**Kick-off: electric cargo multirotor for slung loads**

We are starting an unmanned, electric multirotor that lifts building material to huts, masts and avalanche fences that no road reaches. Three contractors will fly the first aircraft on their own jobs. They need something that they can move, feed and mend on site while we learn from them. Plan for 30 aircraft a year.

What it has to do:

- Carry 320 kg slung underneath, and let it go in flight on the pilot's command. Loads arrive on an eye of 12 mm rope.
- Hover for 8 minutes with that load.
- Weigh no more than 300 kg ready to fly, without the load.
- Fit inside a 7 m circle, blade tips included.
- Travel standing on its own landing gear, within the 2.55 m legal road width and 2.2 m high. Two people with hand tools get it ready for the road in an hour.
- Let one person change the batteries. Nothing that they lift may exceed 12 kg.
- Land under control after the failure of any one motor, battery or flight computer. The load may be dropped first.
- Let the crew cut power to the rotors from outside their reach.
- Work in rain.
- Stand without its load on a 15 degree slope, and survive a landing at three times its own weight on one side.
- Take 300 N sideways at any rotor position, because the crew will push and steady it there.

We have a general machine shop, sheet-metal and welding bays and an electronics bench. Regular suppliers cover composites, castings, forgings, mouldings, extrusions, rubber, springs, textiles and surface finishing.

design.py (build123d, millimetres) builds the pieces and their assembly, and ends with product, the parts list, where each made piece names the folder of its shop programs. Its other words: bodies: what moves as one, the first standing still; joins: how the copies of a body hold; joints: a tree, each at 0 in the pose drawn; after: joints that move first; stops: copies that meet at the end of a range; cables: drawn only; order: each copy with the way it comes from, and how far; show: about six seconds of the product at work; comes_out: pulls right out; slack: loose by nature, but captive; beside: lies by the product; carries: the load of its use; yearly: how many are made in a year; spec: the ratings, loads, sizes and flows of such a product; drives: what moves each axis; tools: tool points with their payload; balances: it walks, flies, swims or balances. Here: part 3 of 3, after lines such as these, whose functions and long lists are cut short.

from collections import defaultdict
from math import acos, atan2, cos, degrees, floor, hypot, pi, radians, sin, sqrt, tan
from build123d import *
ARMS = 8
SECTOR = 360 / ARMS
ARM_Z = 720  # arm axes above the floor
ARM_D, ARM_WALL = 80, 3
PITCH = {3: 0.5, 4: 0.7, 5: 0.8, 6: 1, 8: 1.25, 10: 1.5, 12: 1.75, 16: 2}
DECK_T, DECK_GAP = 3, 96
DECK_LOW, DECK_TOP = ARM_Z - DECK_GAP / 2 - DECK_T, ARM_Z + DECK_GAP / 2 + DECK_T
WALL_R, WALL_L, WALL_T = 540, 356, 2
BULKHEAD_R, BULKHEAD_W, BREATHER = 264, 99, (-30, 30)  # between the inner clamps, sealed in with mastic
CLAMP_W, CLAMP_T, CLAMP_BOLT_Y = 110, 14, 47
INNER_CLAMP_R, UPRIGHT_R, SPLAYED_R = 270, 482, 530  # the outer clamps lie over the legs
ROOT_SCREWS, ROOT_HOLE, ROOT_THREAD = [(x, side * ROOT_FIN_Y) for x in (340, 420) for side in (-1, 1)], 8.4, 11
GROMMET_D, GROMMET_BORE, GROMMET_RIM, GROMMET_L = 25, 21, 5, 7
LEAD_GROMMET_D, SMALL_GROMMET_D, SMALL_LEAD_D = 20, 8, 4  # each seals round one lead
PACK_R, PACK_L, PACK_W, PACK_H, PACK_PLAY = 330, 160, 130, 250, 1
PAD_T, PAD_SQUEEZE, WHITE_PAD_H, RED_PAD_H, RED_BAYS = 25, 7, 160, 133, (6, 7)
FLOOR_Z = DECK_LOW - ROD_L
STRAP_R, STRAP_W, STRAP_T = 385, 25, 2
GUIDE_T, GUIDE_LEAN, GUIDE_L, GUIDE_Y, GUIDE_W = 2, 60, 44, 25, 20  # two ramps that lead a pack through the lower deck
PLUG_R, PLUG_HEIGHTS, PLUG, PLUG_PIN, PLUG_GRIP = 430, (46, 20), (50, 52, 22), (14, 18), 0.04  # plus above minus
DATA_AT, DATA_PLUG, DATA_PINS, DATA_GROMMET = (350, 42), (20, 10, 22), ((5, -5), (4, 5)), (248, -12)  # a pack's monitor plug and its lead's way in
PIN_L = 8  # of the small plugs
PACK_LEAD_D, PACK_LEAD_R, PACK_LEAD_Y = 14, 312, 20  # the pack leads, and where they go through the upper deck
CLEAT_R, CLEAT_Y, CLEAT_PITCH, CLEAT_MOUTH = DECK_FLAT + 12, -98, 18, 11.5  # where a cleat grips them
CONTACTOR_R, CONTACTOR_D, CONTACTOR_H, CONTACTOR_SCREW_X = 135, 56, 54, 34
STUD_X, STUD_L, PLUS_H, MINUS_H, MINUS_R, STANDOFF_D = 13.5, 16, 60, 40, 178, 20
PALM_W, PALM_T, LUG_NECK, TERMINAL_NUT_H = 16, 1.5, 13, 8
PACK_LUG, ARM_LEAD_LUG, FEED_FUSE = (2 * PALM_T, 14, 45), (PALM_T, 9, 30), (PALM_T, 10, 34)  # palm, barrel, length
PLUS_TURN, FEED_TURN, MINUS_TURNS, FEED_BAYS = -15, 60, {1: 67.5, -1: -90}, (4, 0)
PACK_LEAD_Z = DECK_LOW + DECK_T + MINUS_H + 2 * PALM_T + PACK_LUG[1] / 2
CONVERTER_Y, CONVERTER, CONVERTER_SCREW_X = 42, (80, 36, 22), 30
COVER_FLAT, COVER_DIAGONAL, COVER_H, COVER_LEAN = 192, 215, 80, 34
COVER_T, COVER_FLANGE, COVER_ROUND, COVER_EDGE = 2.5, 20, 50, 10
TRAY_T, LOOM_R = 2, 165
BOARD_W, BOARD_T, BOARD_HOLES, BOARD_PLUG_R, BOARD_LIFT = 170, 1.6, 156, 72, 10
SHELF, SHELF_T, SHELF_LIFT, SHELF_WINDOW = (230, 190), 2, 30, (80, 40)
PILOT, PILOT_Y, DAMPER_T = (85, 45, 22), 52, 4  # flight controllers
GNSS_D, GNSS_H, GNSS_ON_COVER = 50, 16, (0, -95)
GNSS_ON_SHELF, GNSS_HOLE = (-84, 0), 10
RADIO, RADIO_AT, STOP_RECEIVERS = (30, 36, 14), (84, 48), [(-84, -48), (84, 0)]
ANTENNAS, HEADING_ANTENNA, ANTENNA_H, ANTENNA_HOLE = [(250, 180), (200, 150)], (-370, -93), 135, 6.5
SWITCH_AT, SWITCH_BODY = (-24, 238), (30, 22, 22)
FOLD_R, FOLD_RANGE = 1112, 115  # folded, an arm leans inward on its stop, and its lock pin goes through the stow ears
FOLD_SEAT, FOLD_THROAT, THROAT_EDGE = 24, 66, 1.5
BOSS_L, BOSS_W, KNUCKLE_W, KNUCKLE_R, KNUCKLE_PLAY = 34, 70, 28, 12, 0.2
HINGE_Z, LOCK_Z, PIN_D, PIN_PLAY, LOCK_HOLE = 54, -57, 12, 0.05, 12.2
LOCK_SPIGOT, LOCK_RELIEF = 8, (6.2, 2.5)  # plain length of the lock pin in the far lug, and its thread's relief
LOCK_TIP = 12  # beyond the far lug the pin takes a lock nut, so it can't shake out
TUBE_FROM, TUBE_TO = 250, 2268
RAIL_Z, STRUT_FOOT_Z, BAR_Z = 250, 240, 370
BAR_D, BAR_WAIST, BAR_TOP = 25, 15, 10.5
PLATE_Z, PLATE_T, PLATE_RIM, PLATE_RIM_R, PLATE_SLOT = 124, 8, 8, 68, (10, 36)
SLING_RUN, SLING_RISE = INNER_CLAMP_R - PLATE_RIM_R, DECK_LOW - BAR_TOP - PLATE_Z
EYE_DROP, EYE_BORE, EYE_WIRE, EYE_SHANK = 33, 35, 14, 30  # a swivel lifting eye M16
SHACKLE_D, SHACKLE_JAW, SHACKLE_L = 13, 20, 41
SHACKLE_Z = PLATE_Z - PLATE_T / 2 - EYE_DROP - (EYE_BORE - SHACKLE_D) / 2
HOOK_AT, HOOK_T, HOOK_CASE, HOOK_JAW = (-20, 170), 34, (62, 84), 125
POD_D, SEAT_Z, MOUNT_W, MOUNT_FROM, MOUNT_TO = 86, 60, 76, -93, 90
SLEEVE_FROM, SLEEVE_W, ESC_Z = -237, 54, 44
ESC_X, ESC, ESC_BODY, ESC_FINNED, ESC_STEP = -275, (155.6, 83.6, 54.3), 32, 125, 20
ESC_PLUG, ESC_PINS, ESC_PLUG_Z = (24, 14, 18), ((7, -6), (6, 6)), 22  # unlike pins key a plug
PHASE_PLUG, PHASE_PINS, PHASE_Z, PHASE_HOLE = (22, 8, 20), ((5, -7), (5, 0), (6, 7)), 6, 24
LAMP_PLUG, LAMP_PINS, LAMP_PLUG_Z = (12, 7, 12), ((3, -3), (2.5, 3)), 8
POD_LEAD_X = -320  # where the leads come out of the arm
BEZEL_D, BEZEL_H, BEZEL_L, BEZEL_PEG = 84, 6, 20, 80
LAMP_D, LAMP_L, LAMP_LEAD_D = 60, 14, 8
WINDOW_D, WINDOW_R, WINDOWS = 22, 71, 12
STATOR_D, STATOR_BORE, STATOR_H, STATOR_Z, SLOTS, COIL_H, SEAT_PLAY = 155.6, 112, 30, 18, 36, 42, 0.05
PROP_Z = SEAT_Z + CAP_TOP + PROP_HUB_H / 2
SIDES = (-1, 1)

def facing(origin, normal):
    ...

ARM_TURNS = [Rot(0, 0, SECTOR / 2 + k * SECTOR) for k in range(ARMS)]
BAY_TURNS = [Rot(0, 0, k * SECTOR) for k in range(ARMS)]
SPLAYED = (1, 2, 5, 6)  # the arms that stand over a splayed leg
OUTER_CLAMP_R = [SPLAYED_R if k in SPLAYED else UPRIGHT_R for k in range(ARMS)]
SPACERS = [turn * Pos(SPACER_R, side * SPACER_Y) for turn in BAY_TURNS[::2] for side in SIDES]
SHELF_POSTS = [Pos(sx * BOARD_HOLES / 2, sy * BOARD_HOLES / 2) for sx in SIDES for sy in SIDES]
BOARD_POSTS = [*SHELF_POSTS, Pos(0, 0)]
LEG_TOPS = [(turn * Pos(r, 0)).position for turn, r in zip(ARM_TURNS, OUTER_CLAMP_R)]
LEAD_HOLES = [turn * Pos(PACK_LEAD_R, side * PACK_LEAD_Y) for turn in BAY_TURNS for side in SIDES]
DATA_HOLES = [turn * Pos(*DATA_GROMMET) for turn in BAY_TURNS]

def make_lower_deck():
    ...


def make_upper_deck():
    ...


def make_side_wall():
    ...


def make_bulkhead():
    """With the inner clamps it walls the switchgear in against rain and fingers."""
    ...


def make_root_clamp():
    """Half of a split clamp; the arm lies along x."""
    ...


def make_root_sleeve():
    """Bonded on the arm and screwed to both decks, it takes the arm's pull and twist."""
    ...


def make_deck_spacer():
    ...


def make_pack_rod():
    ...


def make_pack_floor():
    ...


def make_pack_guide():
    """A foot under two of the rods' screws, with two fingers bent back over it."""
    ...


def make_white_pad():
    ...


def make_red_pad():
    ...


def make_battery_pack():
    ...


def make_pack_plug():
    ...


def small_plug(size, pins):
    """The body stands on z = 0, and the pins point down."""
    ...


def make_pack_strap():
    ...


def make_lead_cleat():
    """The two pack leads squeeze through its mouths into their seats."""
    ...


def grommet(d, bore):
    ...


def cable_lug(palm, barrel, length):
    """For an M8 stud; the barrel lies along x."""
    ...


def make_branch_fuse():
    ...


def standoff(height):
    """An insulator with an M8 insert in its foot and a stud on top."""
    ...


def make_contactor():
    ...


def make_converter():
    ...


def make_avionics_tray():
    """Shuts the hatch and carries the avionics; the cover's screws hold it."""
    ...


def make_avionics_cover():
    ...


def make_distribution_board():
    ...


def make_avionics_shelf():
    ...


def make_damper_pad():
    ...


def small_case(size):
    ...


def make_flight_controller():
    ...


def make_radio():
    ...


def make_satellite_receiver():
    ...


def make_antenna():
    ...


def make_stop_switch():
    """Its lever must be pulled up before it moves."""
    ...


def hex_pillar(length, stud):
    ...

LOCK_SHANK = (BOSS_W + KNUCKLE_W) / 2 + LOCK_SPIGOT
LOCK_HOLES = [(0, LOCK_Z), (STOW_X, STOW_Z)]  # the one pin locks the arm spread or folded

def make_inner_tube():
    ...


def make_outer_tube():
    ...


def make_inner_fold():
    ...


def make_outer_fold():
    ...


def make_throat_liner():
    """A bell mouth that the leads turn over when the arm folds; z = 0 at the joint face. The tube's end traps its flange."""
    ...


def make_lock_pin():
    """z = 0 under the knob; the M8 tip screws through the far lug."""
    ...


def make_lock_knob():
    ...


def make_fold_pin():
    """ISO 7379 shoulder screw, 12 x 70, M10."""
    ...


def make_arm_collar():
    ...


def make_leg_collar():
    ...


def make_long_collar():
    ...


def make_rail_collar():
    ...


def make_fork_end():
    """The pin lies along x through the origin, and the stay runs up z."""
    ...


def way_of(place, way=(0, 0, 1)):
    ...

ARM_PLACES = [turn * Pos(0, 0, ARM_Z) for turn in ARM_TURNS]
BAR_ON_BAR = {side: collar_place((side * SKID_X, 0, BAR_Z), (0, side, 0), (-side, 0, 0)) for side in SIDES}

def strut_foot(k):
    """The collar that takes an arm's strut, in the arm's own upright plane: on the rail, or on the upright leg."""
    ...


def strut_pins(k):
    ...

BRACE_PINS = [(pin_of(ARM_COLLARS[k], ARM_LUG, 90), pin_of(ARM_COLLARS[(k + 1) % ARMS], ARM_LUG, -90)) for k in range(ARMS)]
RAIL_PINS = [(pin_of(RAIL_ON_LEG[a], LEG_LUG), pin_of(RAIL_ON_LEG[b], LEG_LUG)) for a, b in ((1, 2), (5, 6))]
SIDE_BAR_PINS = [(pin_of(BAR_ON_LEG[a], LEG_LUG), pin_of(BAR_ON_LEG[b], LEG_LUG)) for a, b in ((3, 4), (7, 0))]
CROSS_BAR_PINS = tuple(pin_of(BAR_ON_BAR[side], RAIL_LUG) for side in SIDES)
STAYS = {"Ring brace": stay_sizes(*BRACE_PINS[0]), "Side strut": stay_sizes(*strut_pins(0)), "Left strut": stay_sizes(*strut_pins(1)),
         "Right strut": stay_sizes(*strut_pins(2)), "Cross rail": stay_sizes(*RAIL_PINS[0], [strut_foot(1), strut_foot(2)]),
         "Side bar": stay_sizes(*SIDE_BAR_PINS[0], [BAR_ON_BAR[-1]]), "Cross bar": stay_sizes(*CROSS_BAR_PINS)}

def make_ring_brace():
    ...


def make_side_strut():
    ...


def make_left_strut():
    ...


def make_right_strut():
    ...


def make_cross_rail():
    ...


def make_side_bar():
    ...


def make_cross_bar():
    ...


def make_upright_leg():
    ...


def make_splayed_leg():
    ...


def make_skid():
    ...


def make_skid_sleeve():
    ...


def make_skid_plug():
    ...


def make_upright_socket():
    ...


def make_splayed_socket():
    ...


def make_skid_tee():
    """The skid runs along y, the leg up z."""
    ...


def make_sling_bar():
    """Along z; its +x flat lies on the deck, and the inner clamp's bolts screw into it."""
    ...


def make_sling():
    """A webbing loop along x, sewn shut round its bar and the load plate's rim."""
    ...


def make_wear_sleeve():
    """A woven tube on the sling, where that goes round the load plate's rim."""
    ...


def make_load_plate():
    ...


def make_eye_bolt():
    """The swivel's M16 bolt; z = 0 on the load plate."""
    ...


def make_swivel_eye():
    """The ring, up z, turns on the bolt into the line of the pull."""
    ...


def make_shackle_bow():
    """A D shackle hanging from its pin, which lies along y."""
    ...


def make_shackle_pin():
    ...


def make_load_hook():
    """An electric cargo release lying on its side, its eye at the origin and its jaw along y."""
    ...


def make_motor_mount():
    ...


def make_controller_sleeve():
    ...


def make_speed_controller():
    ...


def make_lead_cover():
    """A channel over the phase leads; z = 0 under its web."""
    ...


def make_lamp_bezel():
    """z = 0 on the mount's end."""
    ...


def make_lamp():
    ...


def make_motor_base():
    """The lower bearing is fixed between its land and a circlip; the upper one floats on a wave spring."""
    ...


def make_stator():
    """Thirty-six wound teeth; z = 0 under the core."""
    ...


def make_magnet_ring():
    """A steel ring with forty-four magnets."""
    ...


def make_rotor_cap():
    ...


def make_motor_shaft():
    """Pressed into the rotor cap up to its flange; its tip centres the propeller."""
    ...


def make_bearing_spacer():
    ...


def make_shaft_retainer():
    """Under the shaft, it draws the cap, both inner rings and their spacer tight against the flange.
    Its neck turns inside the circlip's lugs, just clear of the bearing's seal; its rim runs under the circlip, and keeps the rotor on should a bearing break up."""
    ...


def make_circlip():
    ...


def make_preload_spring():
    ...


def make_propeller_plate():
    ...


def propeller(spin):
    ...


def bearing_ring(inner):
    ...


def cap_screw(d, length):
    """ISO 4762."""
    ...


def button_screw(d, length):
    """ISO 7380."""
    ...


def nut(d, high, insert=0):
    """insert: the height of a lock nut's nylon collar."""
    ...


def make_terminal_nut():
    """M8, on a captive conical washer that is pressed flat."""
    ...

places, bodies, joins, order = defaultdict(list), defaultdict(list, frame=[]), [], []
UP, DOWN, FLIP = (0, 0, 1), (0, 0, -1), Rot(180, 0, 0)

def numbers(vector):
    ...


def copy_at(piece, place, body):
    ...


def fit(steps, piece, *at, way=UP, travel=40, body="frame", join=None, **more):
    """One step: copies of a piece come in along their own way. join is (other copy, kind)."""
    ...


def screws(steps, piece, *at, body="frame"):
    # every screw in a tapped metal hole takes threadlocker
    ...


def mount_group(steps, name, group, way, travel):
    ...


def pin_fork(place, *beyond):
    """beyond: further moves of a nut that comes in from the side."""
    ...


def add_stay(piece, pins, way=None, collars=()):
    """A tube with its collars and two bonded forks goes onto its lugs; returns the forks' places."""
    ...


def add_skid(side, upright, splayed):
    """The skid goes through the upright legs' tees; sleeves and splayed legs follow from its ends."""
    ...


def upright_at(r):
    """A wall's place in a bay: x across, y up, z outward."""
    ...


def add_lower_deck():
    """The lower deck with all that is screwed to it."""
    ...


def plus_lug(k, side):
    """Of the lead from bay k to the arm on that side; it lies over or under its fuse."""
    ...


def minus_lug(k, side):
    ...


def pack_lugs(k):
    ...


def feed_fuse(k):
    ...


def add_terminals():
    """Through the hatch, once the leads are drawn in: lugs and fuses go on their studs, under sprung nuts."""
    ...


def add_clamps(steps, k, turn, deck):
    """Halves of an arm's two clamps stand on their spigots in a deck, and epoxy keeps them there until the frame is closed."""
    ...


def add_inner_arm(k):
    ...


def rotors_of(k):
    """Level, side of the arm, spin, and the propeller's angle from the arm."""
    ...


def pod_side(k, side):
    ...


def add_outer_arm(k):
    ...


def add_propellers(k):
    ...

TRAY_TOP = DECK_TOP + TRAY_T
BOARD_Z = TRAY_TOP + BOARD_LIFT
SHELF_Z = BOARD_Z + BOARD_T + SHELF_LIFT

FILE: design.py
def add_upper_deck():
    """The walls, the upper deck with its fittings, and the bolts through the clamps."""
    fit(order, "Side wall", *[turn * upright_at(WALL_R) for turn in BAY_TURNS], way=(0, 1, 0), travel=10, join=("Lower deck-1", "glue"))
    for turn in BAY_TURNS:
        group = []
        wall = fit(group, "Bulkhead", turn * upright_at(BULKHEAD_R), join=("Lower deck-1", "glue"))
        fit(group, "Lead grommet", *[turn * upright_at(BULKHEAD_R + WALL_T) * Pos(side * PACK_LEAD_Y, PACK_LEAD_Z - ARM_Z) for side in SIDES],
            travel=10, join=(wall, "press"))
        mount_group(order, wall.lower(), group, UP, DECK_GAP + 5)
    group, top = [], Pos(0, 0, DECK_TOP)
    deck = fit(group, "Upper deck", top * Pos(0, 0, -DECK_T))
    for k in range(ARMS):
        joins.extend([half, f"Inner tube-{k + 1}", "clamp"] for half in add_clamps(group, k, Pos(), deck))  # bolted down on its lower half
    fit(group, "Lead grommet", *[at * top for at in LEAD_HOLES], travel=10, join=(deck, "press"))
    fit(group, "Small grommet", *[at * top for at in DATA_HOLES], travel=10, join=(deck, "press"))
    fit(group, "Antenna", *[Pos(*at) * top for at in ANTENNAS], travel=15)
    fit(group, "Heading antenna", Pos(*HEADING_ANTENNA) * top, travel=15)
    fit(group, "Thin nut M6", *[Pos(*at, DECK_TOP - DECK_T) * FLIP for at in (*ANTENNAS, HEADING_ANTENNA)], travel=12)
    fit(group, "Stop switch", Pos(*SWITCH_AT) * top, way=DOWN, travel=35)
    fit(group, "Thin nut M12", Pos(*SWITCH_AT) * top, travel=32)
    mount_group(order, "upper deck", group, UP, 100)
    for arm, outer in zip(ARM_PLACES, OUTER_CLAMP_R):
        fit(order, "Sling bar", arm * Plane(origin=(INNER_CLAMP_R, 0, DECK_LOW - BAR_TOP - ARM_Z), x_dir=UP, z_dir=(0, 1, 0)).location, way=(-1, 0, 0), travel=10)
        screws(order, "Cap screw M6x110", *[arm * Pos(r, side * CLAMP_BOLT_Y, DECK_TOP - ARM_Z) for r in (INNER_CLAMP_R, outer) for side in SIDES])
    screws(order, "Button screw M8x12", *[turn * Pos(x, y, DECK_TOP) for turn in ARM_TURNS for x, y in ROOT_SCREWS])


def add_avionics():
    group = []
    tray = fit(group, "Avionics tray", Pos(0, 0, DECK_TOP))
    fit(group, "Grommet", *[turn * Pos(LOOM_R, 0, TRAY_TOP) for turn in ARM_TURNS], travel=10, join=(tray, "press"))
    fit(group, "Board pillar", *[at * Pos(0, 0, TRAY_TOP) for at in BOARD_POSTS])
    screws(group, "Button screw M3x6", *[at * Pos(0, 0, DECK_TOP) * FLIP for at in BOARD_POSTS])
    mount_group(order, "avionics tray", group, UP, 30)
    fit(order, "Distribution board", Pos(0, 0, BOARD_Z))
    screws(order, "Button screw M3x6", Pos(0, 0, BOARD_Z + BOARD_T))
    fit(order, "Shelf pillar", *[at * Pos(0, 0, BOARD_Z + BOARD_T) for at in SHELF_POSTS], travel=10)
    shelf = fit(order, "Avionics shelf", Pos(0, 0, SHELF_Z))
    top = Pos(0, 0, SHELF_Z + SHELF_T)
    screws(order, "Button screw M3x6", *[at * top for at in SHELF_POSTS])
    for side in SIDES:  # controllers, receivers and radio stick on double-sided tape, and peel off
        pad = fit(order, "Damper pad", top * Pos(0, side * PILOT_Y), join=(shelf, "glue"))
        fit(order, "Flight controller", top * Pos(0, side * PILOT_Y, DAMPER_T), join=(pad, "glue"))
    fit(order, "Satellite receiver", top * Pos(*GNSS_ON_SHELF), join=(shelf, "glue"))
    fit(order, "Radio", top * Pos(*RADIO_AT), join=(shelf, "glue"))
    fit(order, "Stop receiver", *[top * Pos(*at) for at in STOP_RECEIVERS], join=(shelf, "glue"))
    cover = fit(order, "Avionics cover", Pos(0, 0, TRAY_TOP), travel=100)
    fit(order, "Satellite receiver", Pos(*GNSS_ON_COVER, TRAY_TOP + COVER_H), join=(cover, "glue"))
    screws(order, "Button screw M5x16", *[at * Pos(0, 0, TRAY_TOP + COVER_T) for at in SPACERS])


def add_slings():
    plate = fit(order, "Load plate", Pos(0, 0, PLATE_Z - PLATE_T / 2), way=DOWN)
    for k, turn in enumerate(ARM_TURNS):
        place = turn * Pos(PLATE_RIM_R, 0, PLATE_Z) * Rot(0, -degrees(atan2(SLING_RISE, SLING_RUN)), 0)
        # a sling goes round its bar and, inside its sleeve, round the rim; it is stitched shut, not knotted
        sling = fit(order, "Sling", place, join=(f"Sling bar-{k + 1}", "tie"), in_place="threaded")
        sleeve = fit(order, "Wear sleeve", place, join=(sling, "sew"), along=sling)
        joins.append([sleeve, plate, "tie"])
    under = Pos(0, 0, PLATE_Z - PLATE_T / 2) * FLIP
    fit(order, "Eye bolt", under, travel=EYE_SHANK + 2)
    order[-1]["put"].append(copy_at("Swivel eye", under, "eye"))
    fit(order, "Lock nut M16", Pos(0, 0, PLATE_Z + PLATE_T / 2), travel=25)
    fit(order, "Shackle bow", Pos(0, 0, SHACKLE_Z), way=DOWN, body="shackle")
    fit(order, "Shackle pin", facing((0, -SHACKLE_JAW / 2 - SHACKLE_D, SHACKLE_Z), (0, -1, 0)), travel=55, body="shackle")
    fit(order, "Load hook", Pos(*HOOK_AT), travel=30)


def add_pack(k):
    """A pack goes down into its bay with its pad, which the upper deck squeezes."""
    bay, group = BAY_TURNS[k], []
    pack = fit(group, "Battery pack", bay * Pos(0, 0, FLOOR_Z))
    fit(group, "Red pad" if k in RED_BAYS else "White pad",
        bay * Plane(origin=(PACK_R + PACK_L, 0, DECK_LOW + DECK_T + GUIDE_T), x_dir=(0, 1, 0), z_dir=(1, 0, 0)).location, travel=10, join=(pack, "glue"))
    mount_group(order, pack.lower(), group, UP, PACK_H)
    # the strap shuts by hook and loop, and the plugs grip by sprung contacts
    fit(order, "Pack strap", bay * Pos(STRAP_R, 0, FLOOR_Z + (PACK_H - DECK_T) / 2), join=(pack, "tie"), in_place="threaded")
    for plug, z in zip(("Plus plug", "Minus plug"), PLUG_HEIGHTS):
        fit(order, plug, bay * Pos(PLUG_R, -PACK_W / 2, FLOOR_Z + z), join=(pack, "press"),
            path=[numbers(way_of(bay, move)) for move in ((0, -39, 0), (0, 0, -z - 25), (0, 130, 0), (300, 0, 0))])
    fit(order, "Monitor plug", bay * Pos(*DATA_AT, FLOOR_Z + PACK_H), travel=PIN_L + 2, join=(pack, "press"))


add_lower_deck()
add_skid(-1, (3, 4), (5, 2))
add_skid(1, (7, 0), (6, 1))
for pins, pair in zip(RAIL_PINS, ((1, 2), (5, 6))):
    for place in add_stay("Cross rail", pins, DOWN, [strut_foot(k) for k in pair]):
        pin_fork(place)
for pins, side in zip(SIDE_BAR_PINS, SIDES):
    for place in add_stay("Side bar", pins, UP, [BAR_ON_BAR[side]]):
        pin_fork(place)
for place in add_stay("Cross bar", CROSS_BAR_PINS, (0, 1, 0)):
    pin_fork(place)
for k in range(ARMS):
    foot, head = add_stay("Side strut" if k not in SPLAYED else "Left strut" if k % 2 else "Right strut", strut_pins(k))
    pin_fork(foot, *([[-LEG_TOPS[k].X / 2, 0, 0], [0, LEG_TOPS[k].Y / 2, 0]] if k in SPLAYED else []))
    add_inner_arm(k)
    pin_fork(head)
add_upper_deck()
for k, pins in enumerate(BRACE_PINS):
    for place in add_stay("Ring brace", pins, way_of(BAY_TURNS[(k + 1) % ARMS], (1, 0, 0))):
        pin_fork(place)
for k in range(ARMS):
    add_outer_arm(k)
add_terminals()
add_avionics()
add_slings()
for k in range(ARMS):
    add_pack(k)
for k in range(ARMS):
    add_propellers(k)

# ---------------------------------------------------------------- wiring
# 69 V: eight 18S 30 Ah packs, never joined. Each feeds only the upper controller of the arm on its left and the lower one of the arm on its right:
#   500 A fuse, 500 A plugs, 50 mm2 leads, 500 A contactor, and a 175 A fuse at the head of each controller's 7 AWG leads.
#   A pack gives 159 A in hover with the full load, 304 A at the drives' rating, and 600 A for the three seconds of their peak.
# Each motor: three 7 AWG phase leads from its own 160 A (300 A peak) sensorless controller, which has a pulse lead of its own from the board.
#   No brakes, no encoders; the rotors are their own fans. Each lamp hangs on its arm's upper controller.
# 12 V 8 A, twice: two isolated converters, each fed from a pack through a 5 A fuse and one pole of the stop switch. They make two rails;
#   each flight controller, the radio and the load hook draw on both through two diodes and a fuse of their own.
# Contactor coils: each likewise, from two hold lines. A stop receiver feeds each line from its rail; both wake up open, and the pilot shuts and
#   opens them with a guarded key on a hand transmitter, from outside the rotors. The stop switch takes both rails away for work on the ground.
# Either flight controller sends all sixteen pulses and the hook's release, joined by diodes; the one that stands by keeps its outputs low.
#   Each has its own radio port and satellite receiver. Heading comes from the receiver on the cover and its second antenna, not from a compass.
# Each pack reports cell voltages, current and temperature to both controllers on an isolated RS-485 lead.
RED, BLACK = "#d8232a rubber", "black rubber"
OUT, IN, LEFT, RIGHT = (1, 0, 0), (-1, 0, 0), (0, 1, 0), (0, -1, 0)
BOARD_TOP, SHELF_TOP, LOFT_Z = BOARD_Z + BOARD_T, SHELF_Z + SHELF_T, DECK_TOP - 15
BOARD_INLETS = {"converter 1": (-36, -28), "converter 2": (36, 28), "pilot 1": (0, -24), "pilot 2": (0, 24), "radio": (21, 8), "hook": (-22, 40),
                "stop 1": (-38, -3), "stop 2": (38, 3)}
RING_PLUGS = ("coil", "upper", "lower", "monitor")  # the four sockets that each arm's grommet serves
IN_GROMMET = {"coil": (0, -7), "upper": (-4, -2.5), "lower": (-4, 2.5), "monitor": (0, 7), "spare": (3, 0)}
SLACK_FROM, SLACK_TO, SLACK_R, SLACK_TURNS = 330, 870, 24, 3
CONDUIT_D, CONDUIT_IN, CONDUIT_OUT = 25, 170, 100  # it is taped to the leads, and slides 70 out of the inner arm as that folds
ARM_LEAD_D = 6.5
cables = []


def run(place, *points, body="frame"):
    """Points of a cable, each a position and a direction in place."""
    return [[body, numbers((place * Pos(*at)).position), numbers(way_of(place, way).normalized())] for at, way in points]


def backward(points):
    return [[body, at, [-v for v in way]] for body, at, way in points[::-1]]


def lead(d, finish, *runs):
    cables.append({"d": d, "finish": finish, "through": [point for points in runs for point in points]})


def from_lug(place, lug):
    return run(place, ((lug[2], 0, lug[1] / 2), OUT))


def ring_angle(k, plug):
    return (k + (RING_PLUGS.index(plug) + 0.5) / len(RING_PLUGS)) * SECTOR


def up_to_board(k, plug):
    """Up through the tray over arm k, and down into a socket on the board."""
    hole = (ARM_TURNS[k % ARMS] * Pos(LOOM_R, 0) * Pos(*IN_GROMMET.get(plug, IN_GROMMET["spare"]))).position
    socket = Vector(BOARD_PLUG_R, 0).rotate(Axis.Z, ring_angle(k, plug)) if plug in RING_PLUGS else Vector(*BOARD_INLETS[plug])
    way = (socket - hole).normalized()
    over = [(hole + way * 22, BOARD_TOP + 18), (socket - way * 16, BOARD_TOP + 22)]
    return run(Pos(), ((hole.X, hole.Y, DECK_TOP), UP), *[((p.X, p.Y, z), tuple(way)) for p, z in over], ((socket.X, socket.Y, BOARD_TOP), DOWN))


def slack(y, z):
    """Slow turns inside the inner tube, which pay out 160 when the arm folds."""
    points, pitch = [], (SLACK_TO - SLACK_FROM) / SLACK_TURNS
    for quarter in range(4 * SLACK_TURNS + 1):
        angle = atan2(z, y) + quarter * pi / 2
        points.append(((SLACK_FROM + quarter * pitch / 4, SLACK_R * cos(angle), ARM_Z + SLACK_R * sin(angle)),
                       (pitch / (2 * pi), -SLACK_R * sin(angle), SLACK_R * cos(angle))))
    return points


def over_fold(k, y, z):
    """From end to end of the conduit, through both liners."""
    return [point for body, spots in (("frame", (-CONDUIT_IN, -FOLD_SEAT)), (f"arm {k + 1}", (FOLD_SEAT, CONDUIT_OUT)))
            for point in run(ARM_PLACES[k], *[((FOLD_R + x, y, z), OUT) for x in spots], body=body)]


def wire_arm(k):
    turn, body = ARM_TURNS[k], f"arm {k + 1}"
    lead(CONDUIT_D, "black plastic", over_fold(k, 0, 0))
    for level, side, _, _ in rotors_of(k):
        pod, bay, plug_z = pod_side(k, side), k + (side < 0), ESC_Z + ESC_PLUG_Z
        minus = from_lug(minus_lug(bay, side), ARM_LEAD_LUG) + (run(turn, ((205, 12, ARM_Z - 11), (1, -0.5, 0))) if side < 0 else [])
        pulse = backward(up_to_board(k, level)) + run(turn, ((LOOM_R + 35, -side * 2.5, ARM_Z + 10 + side * 14), (1, 0, -0.3)))
        for d, finish, start, y, z, x in ((ARM_LEAD_D, RED, from_lug(plus_lug(bay, side), ARM_LEAD_LUG), -5, 12, 1),
                                          (ARM_LEAD_D, BLACK, minus, 5, 12, 1), (SMALL_LEAD_D, BLACK, pulse, 0, 22, -6)):
            across, up = side * 1.6 * y, side * z
            lead(d, finish, start, run(turn, ((TUBE_FROM + 20, across, ARM_Z + up), OUT), *slack(across, up)),
                 over_fold(k, side * 0.7 * y, side * (3.5 if y else 8.5)),
                 run(pod, ((POD_LEAD_X - 90, 1.6 * y, z), OUT), ((POD_LEAD_X + x - 24, y, z), OUT), ((POD_LEAD_X + x, y, ARM_D / 2), UP),
                     ((ESC_X - ESC_PLUG[2], y, plug_z + 4 * (y == 0)), OUT), body=body))
        for _, y in PHASE_PINS:
            lead(ARM_LEAD_D, BLACK, run(pod, ((ESC_X + ESC[0] + PHASE_PLUG[2], y, ESC_Z + PHASE_Z), OUT), ((-WINDOW_R - 20, 0.95 * y, ESC_Z + PHASE_Z), OUT),
                                        ((-WINDOW_R, 0.95 * y, SEAT_Z + STATOR_Z - (COIL_H - STATOR_H) / 2), UP), body=body))
    lead(3, BLACK, run(pod_side(k, 1), ((ESC_X - LAMP_PLUG[2], 0, ESC_Z + LAMP_PLUG_Z), IN), ((POD_LEAD_X + 7.5, 0, ARM_D / 2), DOWN), ((POD_LEAD_X + 45, 0, 0), OUT),
                       ((MOUNT_TO - BEZEL_L - 10, 0, 0), OUT), ((MOUNT_TO + BEZEL_H - LAMP_L, 0, 0), OUT), body=body))


def wire_bay(k):
    bay = BAY_TURNS[k]
    for finish, side, height, lug, arch in zip((RED, BLACK), SIDES, PLUG_HEIGHTS, pack_lugs(k), (84, 68)):
        y, hole, plug_z = CLEAT_Y + side * CLEAT_PITCH / 2, side * PACK_LEAD_Y, FLOOR_Z + height
        lead(PACK_LEAD_D, finish,
             run(bay, ((PLUG_R + PLUG[0] / 2, y, plug_z), OUT), ((CLEAT_R - 60, y, plug_z), OUT), ((CLEAT_R, y, plug_z + 60), UP),
                 ((CLEAT_R, y, DECK_TOP), UP), ((PACK_R + PACK_L - 10, y + 8, DECK_TOP + arch), (-1, 0.25, 0)),
                 ((PACK_LEAD_R + 55, hole - 30, DECK_TOP + arch - 4), (-1, 0.55, -0.15)), ((PACK_LEAD_R, hole, DECK_TOP + 3), DOWN),
                 ((PACK_LEAD_R, hole, DECK_TOP - GROMMET_L), DOWN), ((BULKHEAD_R + 5, hole, PACK_LEAD_Z), IN), ((BULKHEAD_R - 6, hole, PACK_LEAD_Z), IN)),
             backward(from_lug(lug, PACK_LUG)))
    lead(3, BLACK, run(bay, ((CONTACTOR_R - 14, 24, ARM_Z - 15), (-0.5, 0.87, 0)), ((CONTACTOR_R - 12, 48, ARM_Z + 10), (0.4, 0.5, 1))), up_to_board(k, "coil"))
    plug_top, (x, y) = FLOOR_Z + PACK_H + DATA_PLUG[2], DATA_GROMMET
    lead(SMALL_LEAD_D, BLACK, run(bay, ((*DATA_AT, plug_top), UP), ((PACK_LEAD_R, DATA_AT[1] + 4, plug_top + 28), IN), ((x, y, DECK_TOP + 3), DOWN),
                                  ((x, y, DECK_TOP - GROMMET_L), DOWN), ((x - 14, y, LOFT_Z - 4), IN), ((MINUS_R, -35, LOFT_Z - 2), (-1, -1, 0))),
         up_to_board(k - 1, "monitor"))

def wire_avionics():
    pilot_z, case_z = SHELF_TOP + DAMPER_T + 12, SHELF_TOP + 7
    for n, (side, k) in enumerate(zip(SIDES, FEED_BAYS), 1):
        bay, end = BAY_TURNS[k], (CONVERTER[0] / 2, CONVERTER_Y, DECK_LOW + DECK_T + 10)
        pole, back = (SWITCH_AT[0] + side * 10, SWITCH_AT[1] - SWITCH_BODY[1] / 2, LOFT_Z), SWITCH_AT[0] + side * 4
        lead(2.5, RED, from_lug(feed_fuse(k), FEED_FUSE), run(bay, ((MINUS_R - 12, 52, LOFT_Z), (-1, 0.6, 0.2)), ((110, 48, LOFT_Z + 4), (-1, -0.2, 0))),
             run(Pos(), ((side * 40, 50, LOFT_Z + 2), (-side * 0.5, 1, 0)), ((pole[0], 170, LOFT_Z + 2), LEFT), (pole, LEFT)))
        lead(2.5, RED, run(Pos(), ((back, *pole[1:]), RIGHT), ((back, 100, LOFT_Z - 2), RIGHT)),
             run(bay, ((56, end[1] - 8, ARM_Z), DOWN), ((end[0], end[1] - 8, end[2]), IN)))
        lead(2.5, BLACK, run(bay, ((MINUS_R, PACK_LEAD_Y, DECK_LOW + DECK_T + MINUS_H + STUD_L), UP), ((160, 24, LOFT_Z), IN), ((85, 40, LOFT_Z), IN),
                             ((58, end[1], ARM_Z), DOWN), (end, IN)))
        lead(SMALL_LEAD_D, BLACK, run(bay, ((end[0] - 15, end[1], DECK_LOW + DECK_T + CONVERTER[2]), UP), ((60, 46, LOFT_Z - 4), OUT), ((130, 60, LOFT_Z - 4), OUT)),
             up_to_board(k, f"converter {n}"))
        lead(6, BLACK, run(bay, ((0, PILOT_Y - PILOT[1] / 2, pilot_z), RIGHT), ((0, 9, SHELF_Z), DOWN), ((0, abs(BOARD_INLETS[f"pilot {n}"][1]), BOARD_TOP), DOWN)))
    for (x, y), name in zip((RADIO_AT, *STOP_RECEIVERS), ("radio", "stop 1", "stop 2")):
        side, socket = 1 if x > 0 else -1, BOARD_INLETS[name]
        lead(3, BLACK, run(Pos(), ((x - side * RADIO[0] / 2, 0.75 * y, case_z), (-side, 0, 0)), ((side * 50, y / 3, case_z + 2), (-side, -y / 60, 0)),
                           ((0.9 * socket[0], socket[1], SHELF_Z), DOWN), ((*socket, BOARD_TOP), DOWN)))
    lead(3, BLACK, run(Pos(), ((GNSS_ON_SHELF[0] + GNSS_D / 2, 0, SHELF_TOP + 5), OUT), ((-30, PILOT_Y - PILOT[1] / 2, pilot_z), LEFT)))
    x, y, roof = *GNSS_ON_COVER, TRAY_TOP + COVER_H
    lead(3, BLACK, run(Pos(), ((x + 2, y, roof), DOWN), ((x + 30, y - 15, pilot_z - 4), OUT), ((x + 55, y + 15, pilot_z), LEFT), ((PILOT[0] / 2, -PILOT_Y, pilot_z), IN)))
    under, notch = DECK_TOP - 12, DECK_TOP - DECK_T - 3

    def through_tray(k, y):
        return run(ARM_TURNS[k], ((LOOM_R + 24, 2 * y, LOFT_Z), IN), ((LOOM_R + 7.5, y, DECK_TOP), UP))

    def through_bulkhead(k, y):
        return run(BAY_TURNS[k], ((BULKHEAD_R + 6, y, notch), IN), ((BULKHEAD_R - 4, y, notch), IN))

    first, second = [run(Pos(*at), ((0, 0, under), DOWN)) for at in ANTENNAS]
    first += through_bulkhead(1, BREATHER[0]) + run(BAY_TURNS[1], ((235, -22, LOFT_Z), (-1, -0.3, 0)))
    for start, side in ((first, 1), (second, -1)):
        lead(2, BLACK, start, through_tray(0, side * 3), run(Pos(), ((RADIO_AT[0] + RADIO[0] / 2, RADIO_AT[1] + side * 8, case_z), IN)))
    lead(2, BLACK, run(Pos(*HEADING_ANTENNA), ((0, 0, under), DOWN), ((20, 14, under - 12), (1, 0.7, 0))), through_bulkhead(4, BREATHER[1]), through_tray(4, 3),
         run(Pos(), ((-110, -90, pilot_z - 10), (1, -0.3, 0.3)), ((x - 16, y, pilot_z), OUT), ((x - 2, y, roof), UP)))
    # the release lead lies in a loop behind the hook, so that the rope takes the load however it swings
    hook, floor = Pos(*HOOK_AT, HOOK_T / 2), SMALL_LEAD_D / 2
    lead(SMALL_LEAD_D, BLACK, backward(up_to_board(2, "hook")),
         run(Pos(), ((-45, 120, LOFT_Z - 6), (0.4, -1, 0)), ((0, 0, ARM_Z - 10), DOWN), ((0, 0, DECK_LOW - 10), DOWN), ((0, 110, BAR_Z), (0, 0.5, -1)),
             ((-10, 330, 120), (-0.2, 0.6, -1)), ((-60, 440, floor), (-0.6, 1, 0)), ((-160, 430, floor), (-0.5, -1, 0)), ((-150, 300, floor), (0.4, -1, 0))),
         run(hook, ((-HOOK_CASE[0] / 2, HOOK_JAW / 2, 0), OUT)))


for k in range(ARMS):
    wire_arm(k)
    wire_bay(k)
wire_avionics()
# a 12 mm polyethylene rope of 12 t is spliced to the shackle and the hook, and the load's line lies in the hook's jaw
SHACKLE_FOOT = SHACKLE_Z - SHACKLE_D / 2 - SHACKLE_L
ROPE = "#e8731e fabric"
lead(12, ROPE, run(Pos(), ((0, 0, SHACKLE_FOOT - SHACKLE_D), (0, 1, -0.3)), body="shackle"),
     run(Pos(), ((0, 70, 7), LEFT), ((HOOK_AT[0], HOOK_AT[1] - 22, HOOK_T / 2), LEFT)))
lead(12, ROPE, run(Pos(), ((HOOK_AT[0], HOOK_AT[1] + HOOK_JAW + 22, HOOK_T / 2), LEFT), ((10, 400, 7), (0.45, 1, 0)), ((100, 590, 7), (0.4, 1, 0)),
                   ((160, 820, 7), (0.1, 1, 0)), ((155, 1000, 7), LEFT)))

if __name__ == "__main__":
    def copies(name, piece):
        return [place * piece for place in places[name]]

    assembly = Compound(children=[
        *copies("Lower deck", make_lower_deck()),  # Lower deck
        *copies("Lead cleat", make_lead_cleat()),  # Lead cleat
        *copies("Button screw M3x8", button_screw(3, 8)),  # Button screw M3x8
        *copies("Pack rod", make_pack_rod()),  # Pack rod
        *copies("Button screw M5x12", button_screw(5, 12)),  # Button screw M5x12
        *copies("Pack floor", make_pack_floor()),  # Pack floor
        *copies("Pack guide", make_pack_guide()),  # Pack guide
        *copies("Deck spacer", make_deck_spacer()),  # Deck spacer
        *copies("Contactor", make_contactor()),  # Contactor
        *copies("Converter", make_converter()),  # Converter
        *copies("Tall standoff", standoff(PLUS_H)),  # Tall standoff
        *copies("Short standoff", standoff(MINUS_H)),  # Short standoff
        *copies("Button screw M5x16", button_screw(5, 16)),  # Button screw M5x16
        *copies("Branch fuse", make_branch_fuse()),  # Branch fuse
        *copies("Feed fuse", cable_lug(*FEED_FUSE)),  # Feed fuse
        *copies("Cable lug", cable_lug(*PACK_LUG)),  # Cable lug
        *copies("Arm lead lug", cable_lug(*ARM_LEAD_LUG)),  # Arm lead lug
        *copies("Button screw M6x10", button_screw(6, 10)),  # Button screw M6x10
        *copies("Terminal nut", make_terminal_nut()),  # Terminal nut
        *copies("Upright leg", make_upright_leg()),  # Upright leg
        *copies("Leg collar", make_leg_collar()),  # Leg collar
        *copies("Cap screw M5x16", cap_screw(5, 16)),  # Cap screw M5x16
        *copies("Upright socket", make_upright_socket()),  # Upright socket
        *copies("Button screw M3x6", button_screw(3, 6)),  # Button screw M3x6
        *copies("Skid tee", make_skid_tee()),  # Skid tee
        *copies("Button screw M6x16", button_screw(6, 16)),  # Button screw M6x16
        *copies("Skid", make_skid()),  # Skid
        *copies("Skid sleeve", make_skid_sleeve()),  # Skid sleeve
        *copies("Splayed leg", make_splayed_leg()),  # Splayed leg
        *copies("Splayed socket", make_splayed_socket()),  # Splayed socket
        *copies("Long collar", make_long_collar()),  # Long collar
        *copies("Skid plug", make_skid_plug()),  # Skid plug
        *copies("Cap screw M5x55", cap_screw(5, 55)),  # Cap screw M5x55
        *copies("Lock nut M5", nut(5, 4.7, 1.5)),  # Lock nut M5
        *copies("Cross rail", make_cross_rail()),  # Cross rail
        *copies("Rail collar", make_rail_collar()),  # Rail collar
        *copies("Fork end", make_fork_end()),  # Fork end
        *copies("Cap screw M8x35", cap_screw(8, 35)),  # Cap screw M8x35
        *copies("Lock nut M8", nut(8, 6.8, 2.4)),  # Lock nut M8
        *copies("Side bar", make_side_bar()),  # Side bar
        *copies("Cross bar", make_cross_bar()),  # Cross bar
        *copies("Side strut", make_side_strut()),  # Side strut
        *copies("Root clamp", make_root_clamp()),  # Root clamp
        *copies("Inner tube", make_inner_tube()),  # Inner tube
        *copies("Root sleeve", make_root_sleeve()),  # Root sleeve
        *copies("Arm collar", make_arm_collar()),  # Arm collar
        *copies("Inner fold", make_inner_fold()),  # Inner fold
        *copies("Throat liner", make_throat_liner()),  # Throat liner
        *copies("Cap screw M4x16", cap_screw(4, 16)),  # Cap screw M4x16
        *copies("Button screw M4x8", button_screw(4, 8)),  # Button screw M4x8
        *copies("Button screw M8x12", button_screw(8, 12)),  # Button screw M8x12
        *copies("Left strut", make_left_strut()),  # Left strut
        *copies("Right strut", make_right_strut()),  # Right strut
        *copies("Side wall", make_side_wall()),  # Side wall
        *copies("Bulkhead", make_bulkhead()),  # Bulkhead
        *copies("Upper deck", make_upper_deck()),  # Upper deck
        *copies("Grommet", grommet(GROMMET_D, GROMMET_BORE)),  # Grommet
        *copies("Lead grommet", grommet(LEAD_GROMMET_D, PACK_LEAD_D)),  # Lead grommet
        *copies("Small grommet", grommet(SMALL_GROMMET_D, SMALL_LEAD_D)),  # Small grommet
        *copies("Antenna", make_antenna()),  # Antenna
        *copies("Heading antenna", make_antenna()),  # Heading antenna
        *copies("Thin nut M6", nut(6, 3.2)),  # Thin nut M6
        *copies("Thin nut M12", nut(12, 6)),  # Thin nut M12
        *copies("Stop switch", make_stop_switch()),  # Stop switch
        *copies("Sling bar", make_sling_bar()),  # Sling bar
        *copies("Cap screw M6x110", cap_screw(6, 110)),  # Cap screw M6x110
        *copies("Ring brace", make_ring_brace()),  # Ring brace
        *copies("Outer tube", make_outer_tube()),  # Outer tube
        *copies("Outer fold", make_outer_fold()),  # Outer fold
        *copies("Controller sleeve", make_controller_sleeve()),  # Controller sleeve
        *copies("Motor mount", make_motor_mount()),  # Motor mount
        *copies("Lamp bezel", make_lamp_bezel()),  # Lamp bezel
        *copies("Lamp", make_lamp()),  # Lamp
        *copies("Button screw M5x10", button_screw(5, 10)),  # Button screw M5x10
        *copies("Cap screw M6x10", cap_screw(6, 10)),  # Cap screw M6x10
        *copies("Speed controller", make_speed_controller()),  # Speed controller
        *copies("Controller plug", small_plug(ESC_PLUG, ESC_PINS)),  # Controller plug
        *copies("Phase plug", small_plug(PHASE_PLUG, PHASE_PINS)),  # Phase plug
        *copies("Lamp plug", small_plug(LAMP_PLUG, LAMP_PINS)),  # Lamp plug
        *copies("Lead cover", make_lead_cover()),  # Lead cover
        *copies("Cap screw M4x30", cap_screw(4, 30)),  # Cap screw M4x30
        *copies("Motor base", make_motor_base()),  # Motor base
        *copies("Bearing outer ring", bearing_ring(inner=False)),  # Bearing outer ring
        *copies("Bearing inner ring", bearing_ring(inner=True)),  # Bearing inner ring
        *copies("Circlip", make_circlip()),  # Circlip
        *copies("Preload spring", make_preload_spring()),  # Preload spring
        *copies("Bearing spacer", make_bearing_spacer()),  # Bearing spacer
        *copies("Motor shaft", make_motor_shaft()),  # Motor shaft
        *copies("Stator", make_stator()),  # Stator
        *copies("Cap screw M6x20", cap_screw(6, 20)),  # Cap screw M6x20
        *copies("Rotor cap", make_rotor_cap()),  # Rotor cap
        *copies("Magnet ring", make_magnet_ring()),  # Magnet ring
        *copies("Shaft retainer", make_shaft_retainer()),  # Shaft retainer
        *copies("Cap screw M8x20", cap_screw(8, 20)),  # Cap screw M8x20
        *copies("Fold pin", make_fold_pin()),  # Fold pin
        *copies("Lock nut M10", nut(10, 8.4, 3)),  # Lock nut M10
        *copies("Lock pin", make_lock_pin()),  # Lock pin
        *copies("Lock knob", make_lock_knob()),  # Lock knob
        *copies("Avionics tray", make_avionics_tray()),  # Avionics tray
        *copies("Board pillar", hex_pillar(BOARD_LIFT, 0)),  # Board pillar
        *copies("Distribution board", make_distribution_board()),  # Distribution board
        *copies("Shelf pillar", hex_pillar(SHELF_LIFT, 6)),  # Shelf pillar
        *copies("Avionics shelf", make_avionics_shelf()),  # Avionics shelf
        *copies("Damper pad", make_damper_pad()),  # Damper pad
        *copies("Flight controller", make_flight_controller()),  # Flight controller
        *copies("Satellite receiver", make_satellite_receiver()),  # Satellite receiver
        *copies("Radio", make_radio()),  # Radio
        *copies("Stop receiver", small_case(RADIO)),  # Stop receiver
        *copies("Avionics cover", make_avionics_cover()),  # Avionics cover
        *copies("Load plate", make_load_plate()),  # Load plate
        *copies("Sling", make_sling()),  # Sling
        *copies("Wear sleeve", make_wear_sleeve()),  # Wear sleeve
        *copies("Eye bolt", make_eye_bolt()),  # Eye bolt
        *copies("Swivel eye", make_swivel_eye()),  # Swivel eye
        *copies("Lock nut M16", nut(16, 14.8, 4.8)),  # Lock nut M16
        *copies("Shackle bow", make_shackle_bow()),  # Shackle bow
        *copies("Shackle pin", make_shackle_pin()),  # Shackle pin
        *copies("Load hook", make_load_hook()),  # Load hook
        *copies("Battery pack", make_battery_pack()),  # Battery pack
        *copies("White pad", make_white_pad()),  # White pad
        *copies("Pack strap", make_pack_strap()),  # Pack strap
        *copies("Plus plug", make_pack_plug()),  # Plus plug
        *copies("Minus plug", make_pack_plug()),  # Minus plug
        *copies("Monitor plug", small_plug(DATA_PLUG, DATA_PINS)),  # Monitor plug
        *copies("Red pad", make_red_pad()),  # Red pad
        *copies("Propeller CW", propeller(-1)),  # Propeller CW
        *copies("Propeller plate", make_propeller_plate()),  # Propeller plate
        *copies("Cap screw M6x40", cap_screw(6, 40)),  # Cap screw M6x40
        *copies("Propeller CCW", propeller(1)),  # Propeller CCW
    ])


def made(names, material="aluminium 6061-T6", finish="black anodised", **more):
    return {name: {"folder": name.lower().replace(" ", "_"), "material": material, "finish": finish, **more}
            for name in ([names] if isinstance(names, str) else names)}


def bought(name, what, finish, grams, material="PA6-GF30", **more):
    return {name: {"bought": what, "finish": finish, "material": material, "grams": grams, **more}}


def thread(d, start, end, male=False):
    return {"male": male, "d": d, "pitch": PITCH[d], "from": list(start), "to": list(end)}


def stud(x, z):
    return thread(8, (x, 0, z), (x, 0, z + STUD_L), male=True)


def rotor_joint(k, level, side):
    name = f"{level} rotor {k + 1}"
    return {"name": name, "type": "hinge", "on": f"arm {k + 1}", "moves": name, "at": numbers((pod_side(k, side) * Pos(0, 0, PROP_Z)).position), "axis": UP}


def on_fold(k, z):
    return numbers((ARM_PLACES[k] * Pos(FOLD_R, 0, z)).position)


STAINLESS, STRONG = "stainless steel 303", "aluminium 7075-T6"
MOTOR = "frameless brushless motor 167.1 x 42, 36 slots, 44 poles, 45 rpm/V, 69 V 9000 W, 32 N m continuous"
SWIVEL = "swivel lifting eye bolt M16, 1.5 t in any direction"  # the full load at full thrust, 2.05 g, is 656 kg
NUT_OFF, LOCK_OUT = 360 * 10, 360 * 50  # degrees, until the nut is off the pin, and the pin clear of the middle lug
ROTORS = [(k, *rotor) for k in range(ARMS) for rotor in rotors_of(k)]
FOLDS, LOCKS, NUTS = [[f"{name} {k + 1}" for k in range(ARMS)] for name in ("fold", "lock", "nut")]

product = {
    "name": "Heavy-lift coaxial octocopter",
    "yearly": 30,
    "pieces": {
        **made(["Lower deck", "Upper deck", "Side wall", "Bulkhead", "Pack floor", "Avionics tray", "Avionics shelf"]),
        **made(["Inner tube", "Outer tube"], "carbon fibre", "#353a42 plastic"),  # with a glass ply outside
        **made(["Upright leg", "Splayed leg", "Skid", *STAYS]),
        **made(["Root clamp", "Arm collar", "Leg collar", "Rail collar", "Fork end", "Upright socket", "Splayed socket", "Skid tee"]),
        **made(["Root sleeve", "Motor mount", "Controller sleeve", "Motor base", "Rotor cap"]),
        **made(["Pack rod", "Bearing spacer", "Propeller plate"], finish="aluminium"),
        **made("Deck spacer", finish="red anodised"),
        **made("Inner fold", STRONG, threads=[thread(8, (x, BOSS_W / 2 - LOCK_SHANK - 1, z), (x, -BOSS_W / 2, z)) for x, z in LOCK_HOLES]),
        **made("Outer fold", STRONG),
        **made(["Sling bar", "Long collar"], STRONG),
        **made("Lock pin", "alloy steel 42CrMo4", "zinc steel", threads=[thread(8, (0, 0, -LOCK_SHANK - LOCK_RELIEF[1]), (0, 0, -BOSS_W - LOCK_TIP), male=True)]),
        **made("Lock knob", "brass C360", "brass"),
        **made(["Motor shaft", "Shaft retainer"], STAINLESS, "stainless steel"),
        **made(["Lead cover", "Pack guide"], "aluminium 5052-H32"),
        **made("Lamp bezel", "PA6", "white plastic"),
        **made(["Throat liner", "Lead cleat"], "acetal (POM)", "black plastic"),
        **made("Avionics cover", "ASA", "#62676e plastic"),
        **made("Distribution board", "FR4", "green"),
        **made("Damper pad", "foam", "dark grey foam"),
        **made("White pad", "foam", "white foam"),
        **made("Red pad", "foam", "#e23a2a foam"),
        **made("Skid sleeve", "rubber EPDM", "#3a3a3c rubber"),
        **made("Load plate", "structural steel S355", "#c81e1e paint"),
        **bought("Propeller CW", "carbon propeller 64 x 23 inch, clockwise", "#353a42 plastic", 980, "carbon fibre"),
        **bought("Propeller CCW", "carbon propeller 64 x 23 inch, anticlockwise", "#353a42 plastic", 980, "carbon fibre"),
        **bought("Stator", MOTOR, "copper", 1500, "copper"),
        **bought("Magnet ring", MOTOR, "blackened steel", 660, "steel"),
        "Bearing outer ring": {"bought": "BEARING 6004"},
        "Bearing inner ring": {"bought": "BEARING 6004"},
        **bought("Circlip", "internal circlip DIN 472 42 x 1.75", "blackened steel", 6, "spring steel", flexible=True),
        **bought("Preload spring", "wave spring for a 42 mm bearing, free height 3.5, 150 N at 2", "blackened steel", 3, "spring steel", flexible=True),
        **bought("Speed controller", "brushless speed controller 36-80 V 160 A, isolated pulse input, 12 V lamp output, potted, IPX6", "black anodised", 740, "aluminium"),
        **bought("Controller plug", "keyed sealed plug 80 V 160 A, two poles and two signal pins", "black plastic", 24, "PA6"),
        **bought("Phase plug", "keyed motor plug 80 V 160 A, three poles", "black plastic", 18, "PA6"),
        **bought("Lamp plug", "keyed sealed plug 12 V 2 A, two poles", "black plastic", 2, "PA6"),
        **bought("Lamp", "LED navigation lamp 60 mm 12 V 3 W", "#9a9ca6 plastic", 45, "PC"),
        **bought("Battery pack", "lithium polymer battery 18S 69 V 30 Ah 25C in a hard case, with protection, thermistor, 500 A fuse and RS-485 monitor",
                 "#2a2b2e plastic", 10000, "PC"),
        **bought("Plus plug", "anti-spark battery plug 14 mm 500 A, one pole, touch-proof, keyed for plus", "#d8232a plastic", 85, "brass"),
        **bought("Minus plug", "battery plug 14 mm 500 A, one pole, touch-proof, keyed for minus", "black plastic", 85, "brass"),
        **bought("Monitor plug", "keyed sealed signal plug, three poles", "#e6c229 plastic", 6, "PA6"),
        **bought("Pack strap", "hook-and-loop webbing strap 25 mm", "black fabric", 25, "fabric"),
        **bought("Contactor", "sealed contactor 500 A (900 A for a minute) with pre-charge, coil 12 V 6 W", "black plastic", 430,
                 threads=[one for side in (1, -1) for one in (thread(5, (side * CONTACTOR_SCREW_X, 0, 0), (side * CONTACTOR_SCREW_X, 0, 12)), stud(side * STUD_X, PLUS_H))]),
        **bought("Tall standoff", "standoff insulator 20 x 60, M8", "#a3281e plastic", 45, threads=[thread(8, (0, 0, 0), (0, 0, 12)), stud(0, PLUS_H)]),
        **bought("Short standoff", "standoff insulator 20 x 40, M8", "#a3281e plastic", 35, threads=[thread(8, (0, 0, 0), (0, 0, 12)), stud(0, MINUS_H)]),
        **bought("Branch fuse", "bolt-down fuse 175 A 125 V, MEGA size, M8", "grey plastic", 18, "copper"),
        **bought("Feed fuse", "in-line fuse 5 A 125 V, 20 kA, in a holder with an M8 ring", "black plastic", 12),
        **bought("Converter", "potted isolated DC-DC converter 80 V to 12 V 8 A", "aluminium", 110, "aluminium",
                 threads=[thread(5, (side * CONVERTER_SCREW_X, 0, 0), (side * CONVERTER_SCREW_X, 0, 12)) for side in SIDES]),
        **bought("Cable lug", "tinned copper cable lug 50 mm2 M8", "tin", 26, "copper"),
        **bought("Arm lead lug", "tinned copper cable lug 10 mm2 M8", "tin", 7, "copper"),
        **bought("Terminal nut", "hexagon nut M8 with a captive conical washer", "zinc steel", 7, "steel", threads=[thread(8, (0, 0, 0), (0, 0, TERMINAL_NUT_H))]),
        **bought("Grommet", "rubber grommet 25 mm", "black rubber", 2, "rubber EPDM"),
        **bought("Lead grommet", "sealing rubber grommet 20 mm for a 14 mm lead", "black rubber", 2, "rubber EPDM"),
        **bought("Small grommet", "sealing rubber grommet 8 mm for a 4 mm lead", "black rubber", 0.5, "rubber EPDM"),
        **bought("Flight controller", "flight controller 12 V 5 W with damped inertial unit, barometer, watchdog and 17 pulse outputs", "dark grey plastic", 110, "aluminium"),
        **bought("Satellite receiver", "GNSS receiver 5 V 1 W, heading by a second antenna", "white plastic", 35, "ASA"),
        **bought("Radio", "control and telemetry radio 12 V 3 W, two serial ports", "dark grey plastic", 30, "aluminium"),
        **bought("Stop receiver", "remote stop receiver 868 MHz 12 V 0.5 W with a 10 A contact", "#e6c229 plastic", 25, "ABS"),
        **bought("Antenna", "stub antenna 2.4 GHz, bulkhead M6", "black plastic", 15, "TPE", threads=[thread(6, (0, 0, 0), (0, 0, -12), male=True)]),
        **bought("Heading antenna", "helical GNSS antenna, bulkhead M6", "black plastic", 18, "TPE", threads=[thread(6, (0, 0, 0), (0, 0, -12), male=True)]),
        "Thin nut M6": {"bought": "ISO4035 M6"},
        "Thin nut M12": {"bought": "ISO4035 M12"},
        **bought("Stop switch", "sealed toggle switch with locking lever, two poles 125 V DC 6 A, bush M12", "chrome", 45, "brass",
                 threads=[thread(12, (0, 0, -DECK_T), (0, 0, 9), male=True)]),
        **bought("Board pillar", "hexagon spacer M3 x 10, tapped through", "brass", 2, "brass", threads=[thread(3, (0, 0, 0), (0, 0, BOARD_LIFT))]),
        **bought("Shelf pillar", "hexagon spacer M3 x 30, male and female", "brass", 6, "brass",
                 threads=[thread(3, (0, 0, 0), (0, 0, -6), male=True), thread(3, (0, 0, SHELF_LIFT), (0, 0, SHELF_LIFT - 10))]),
        **bought("Fold pin", "shoulder screw ISO 7379 12 x 70 M10, class 12.9", "zinc flake steel", 88, "alloy steel 42CrMo4",
                 threads=[thread(10, (0, 0, -BOSS_W), (0, 0, -BOSS_W - 16), male=True)]),
        **bought("Skid plug", "ribbed rubber tube plug 40 mm", "black rubber", 16, "rubber EPDM"),
        **bought("Sling", "polyester webbing strap 30 mm, 500 kg, stitched into a loop in place", "white fabric", 55, "fabric"),
        **bought("Wear sleeve", "tubular wear sleeve for a 30 mm webbing strap, 260 long", "#c81e1e fabric", 20, "fabric"),
        **bought("Eye bolt", SWIVEL, "zinc steel", 85, "alloy steel 42CrMo4", threads=[thread(16, (0, 0, 0), (0, 0, -EYE_SHANK), male=True)]),
        **bought("Swivel eye", SWIVEL, "#e8731e paint", 215, "alloy steel 42CrMo4"),
        **bought("Shackle bow", "D shackle grade 6, 13 mm pin, 1.5 t", "#e8731e paint", 170, "steel"),
        **bought("Shackle pin", "D shackle grade 6, 13 mm pin, 1.5 t", "#e8731e paint", 60, "steel"),
        **bought("Load hook", "electric cargo release hook 1 t, 12 V 12 W, with hand release", "black anodised", 850, "aluminium"),
        **{name: {"bought": standard + " " + name.split()[-1], "finish": "stainless steel"} for name in places
           for kind, standard in (("Cap screw", "ISO4762"), ("Button screw", "ISO7380"), ("Lock nut", "ISO7040")) if name.startswith(kind)},
        "Cap screw M4x16": {"bought": "ISO4762 M4x16 12.9", "finish": "zinc flake steel"},
        "Cap screw M8x20": {"bought": "ISO4762 M8x20 12.9", "finish": "zinc flake steel"},
        "Button screw M8x12": {"bought": "ISO7380 M8x12 10.9", "finish": "blackened steel"},
    },
    "bodies": bodies,
    "joins": joins,
    "joints": [
        # a lock pin unscrews for nineteen turns and is then pulled straight out
        *[{"name": LOCKS[k], "type": "screw", "on": "frame", "moves": LOCKS[k], "at": on_fold(k, LOCK_Z), "axis": numbers(way_of(ARM_PLACES[k], RIGHT)),
           "pitch": PITCH[8], "range": [0, LOCK_OUT], "comes_out": True, "after": {NUTS[k]: NUT_OFF}} for k in range(ARMS)],
        *[{"name": NUTS[k], "type": "screw", "on": LOCKS[k], "moves": NUTS[k], "at": on_fold(k, LOCK_Z), "axis": numbers(way_of(ARM_PLACES[k], LEFT)),
           "pitch": PITCH[8], "range": [0, NUT_OFF], "comes_out": True} for k in range(ARMS)],
        *[{"name": FOLDS[k], "type": "hinge", "on": "frame", "moves": f"arm {k + 1}", "at": on_fold(k, HINGE_Z), "axis": numbers(way_of(ARM_PLACES[k], RIGHT)),
           "range": [0, FOLD_RANGE], "after": {NUTS[k]: NUT_OFF, LOCKS[k]: LOCK_OUT}} for k in range(ARMS)],
        *[rotor_joint(k, level, side) for k, level, side, _, _ in ROTORS],
        {"name": "swivel", "type": "hinge", "on": "frame", "moves": "eye", "at": [0, 0, PLATE_Z], "axis": UP, "slack": True},
        {"name": "swing", "type": "ball", "on": "eye", "moves": "shackle", "at": [0, 0, SHACKLE_Z], "axis": UP, "slack": True},
    ],
    "stops": [{"joint": FOLDS[k], "at": at, "between": [f"Outer fold-{k + 1}", f"Inner fold-{k + 1}"]} for k in range(ARMS) for at in (0, FOLD_RANGE)],
    # 0.21 N m/A: 152 A of the controller's 160 A, and its peak of 300 A; 45 rpm/V at 69 V
    "drives": [{"joint": f"{level} rotor {k + 1}", "by": [f"Stator-{n}", f"Magnet ring-{n}"], "rated": 32, "peak": 60, "speed": 3100 * 6, "brake": False}
               for n, (k, level, *_) in enumerate(ROTORS, 1)],
    "tools": [{"on": "Shackle bow-1", "at": [0, 0, SHACKLE_FOOT], "payload_kg": 320}],
    "carries": [{"on": ["Shackle bow-1"], "newtons": 3140}],
    "balances": True,
    "beside": ["Load hook-1"],
    "cables": cables,
    "order": order,
    "show": [
        {"move": {f"{level} rotor {k + 1}": spin * 2160 - angle % 180 for k, level, _, spin, angle in ROTORS}, "light": True, "seconds": 3, "steady": True},
        {"move": {name: NUT_OFF for name in NUTS}, "seconds": 0.2},
        {"move": {name: LOCK_OUT for name in LOCKS}, "seconds": 0.5},
        {"move": {name: FOLD_RANGE for name in FOLDS}, "seconds": 1.5},
        {"move": {name: 0 for name in FOLDS}, "seconds": 1.3},
        {"move": {name: 0 for name in LOCKS}, "seconds": 0.5},
        {"move": {name: 0 for name in NUTS}, "seconds": 0.2},
    ],
    "spec": {"grams": 245000,
             "volts": 69, "watts": 88000, "run_hours": 0.16,
             "loads": [{"on": "Motor mount-1", "newtons": 1420, "way": UP}]},  # 145 kgf, a pod's peak thrust
}
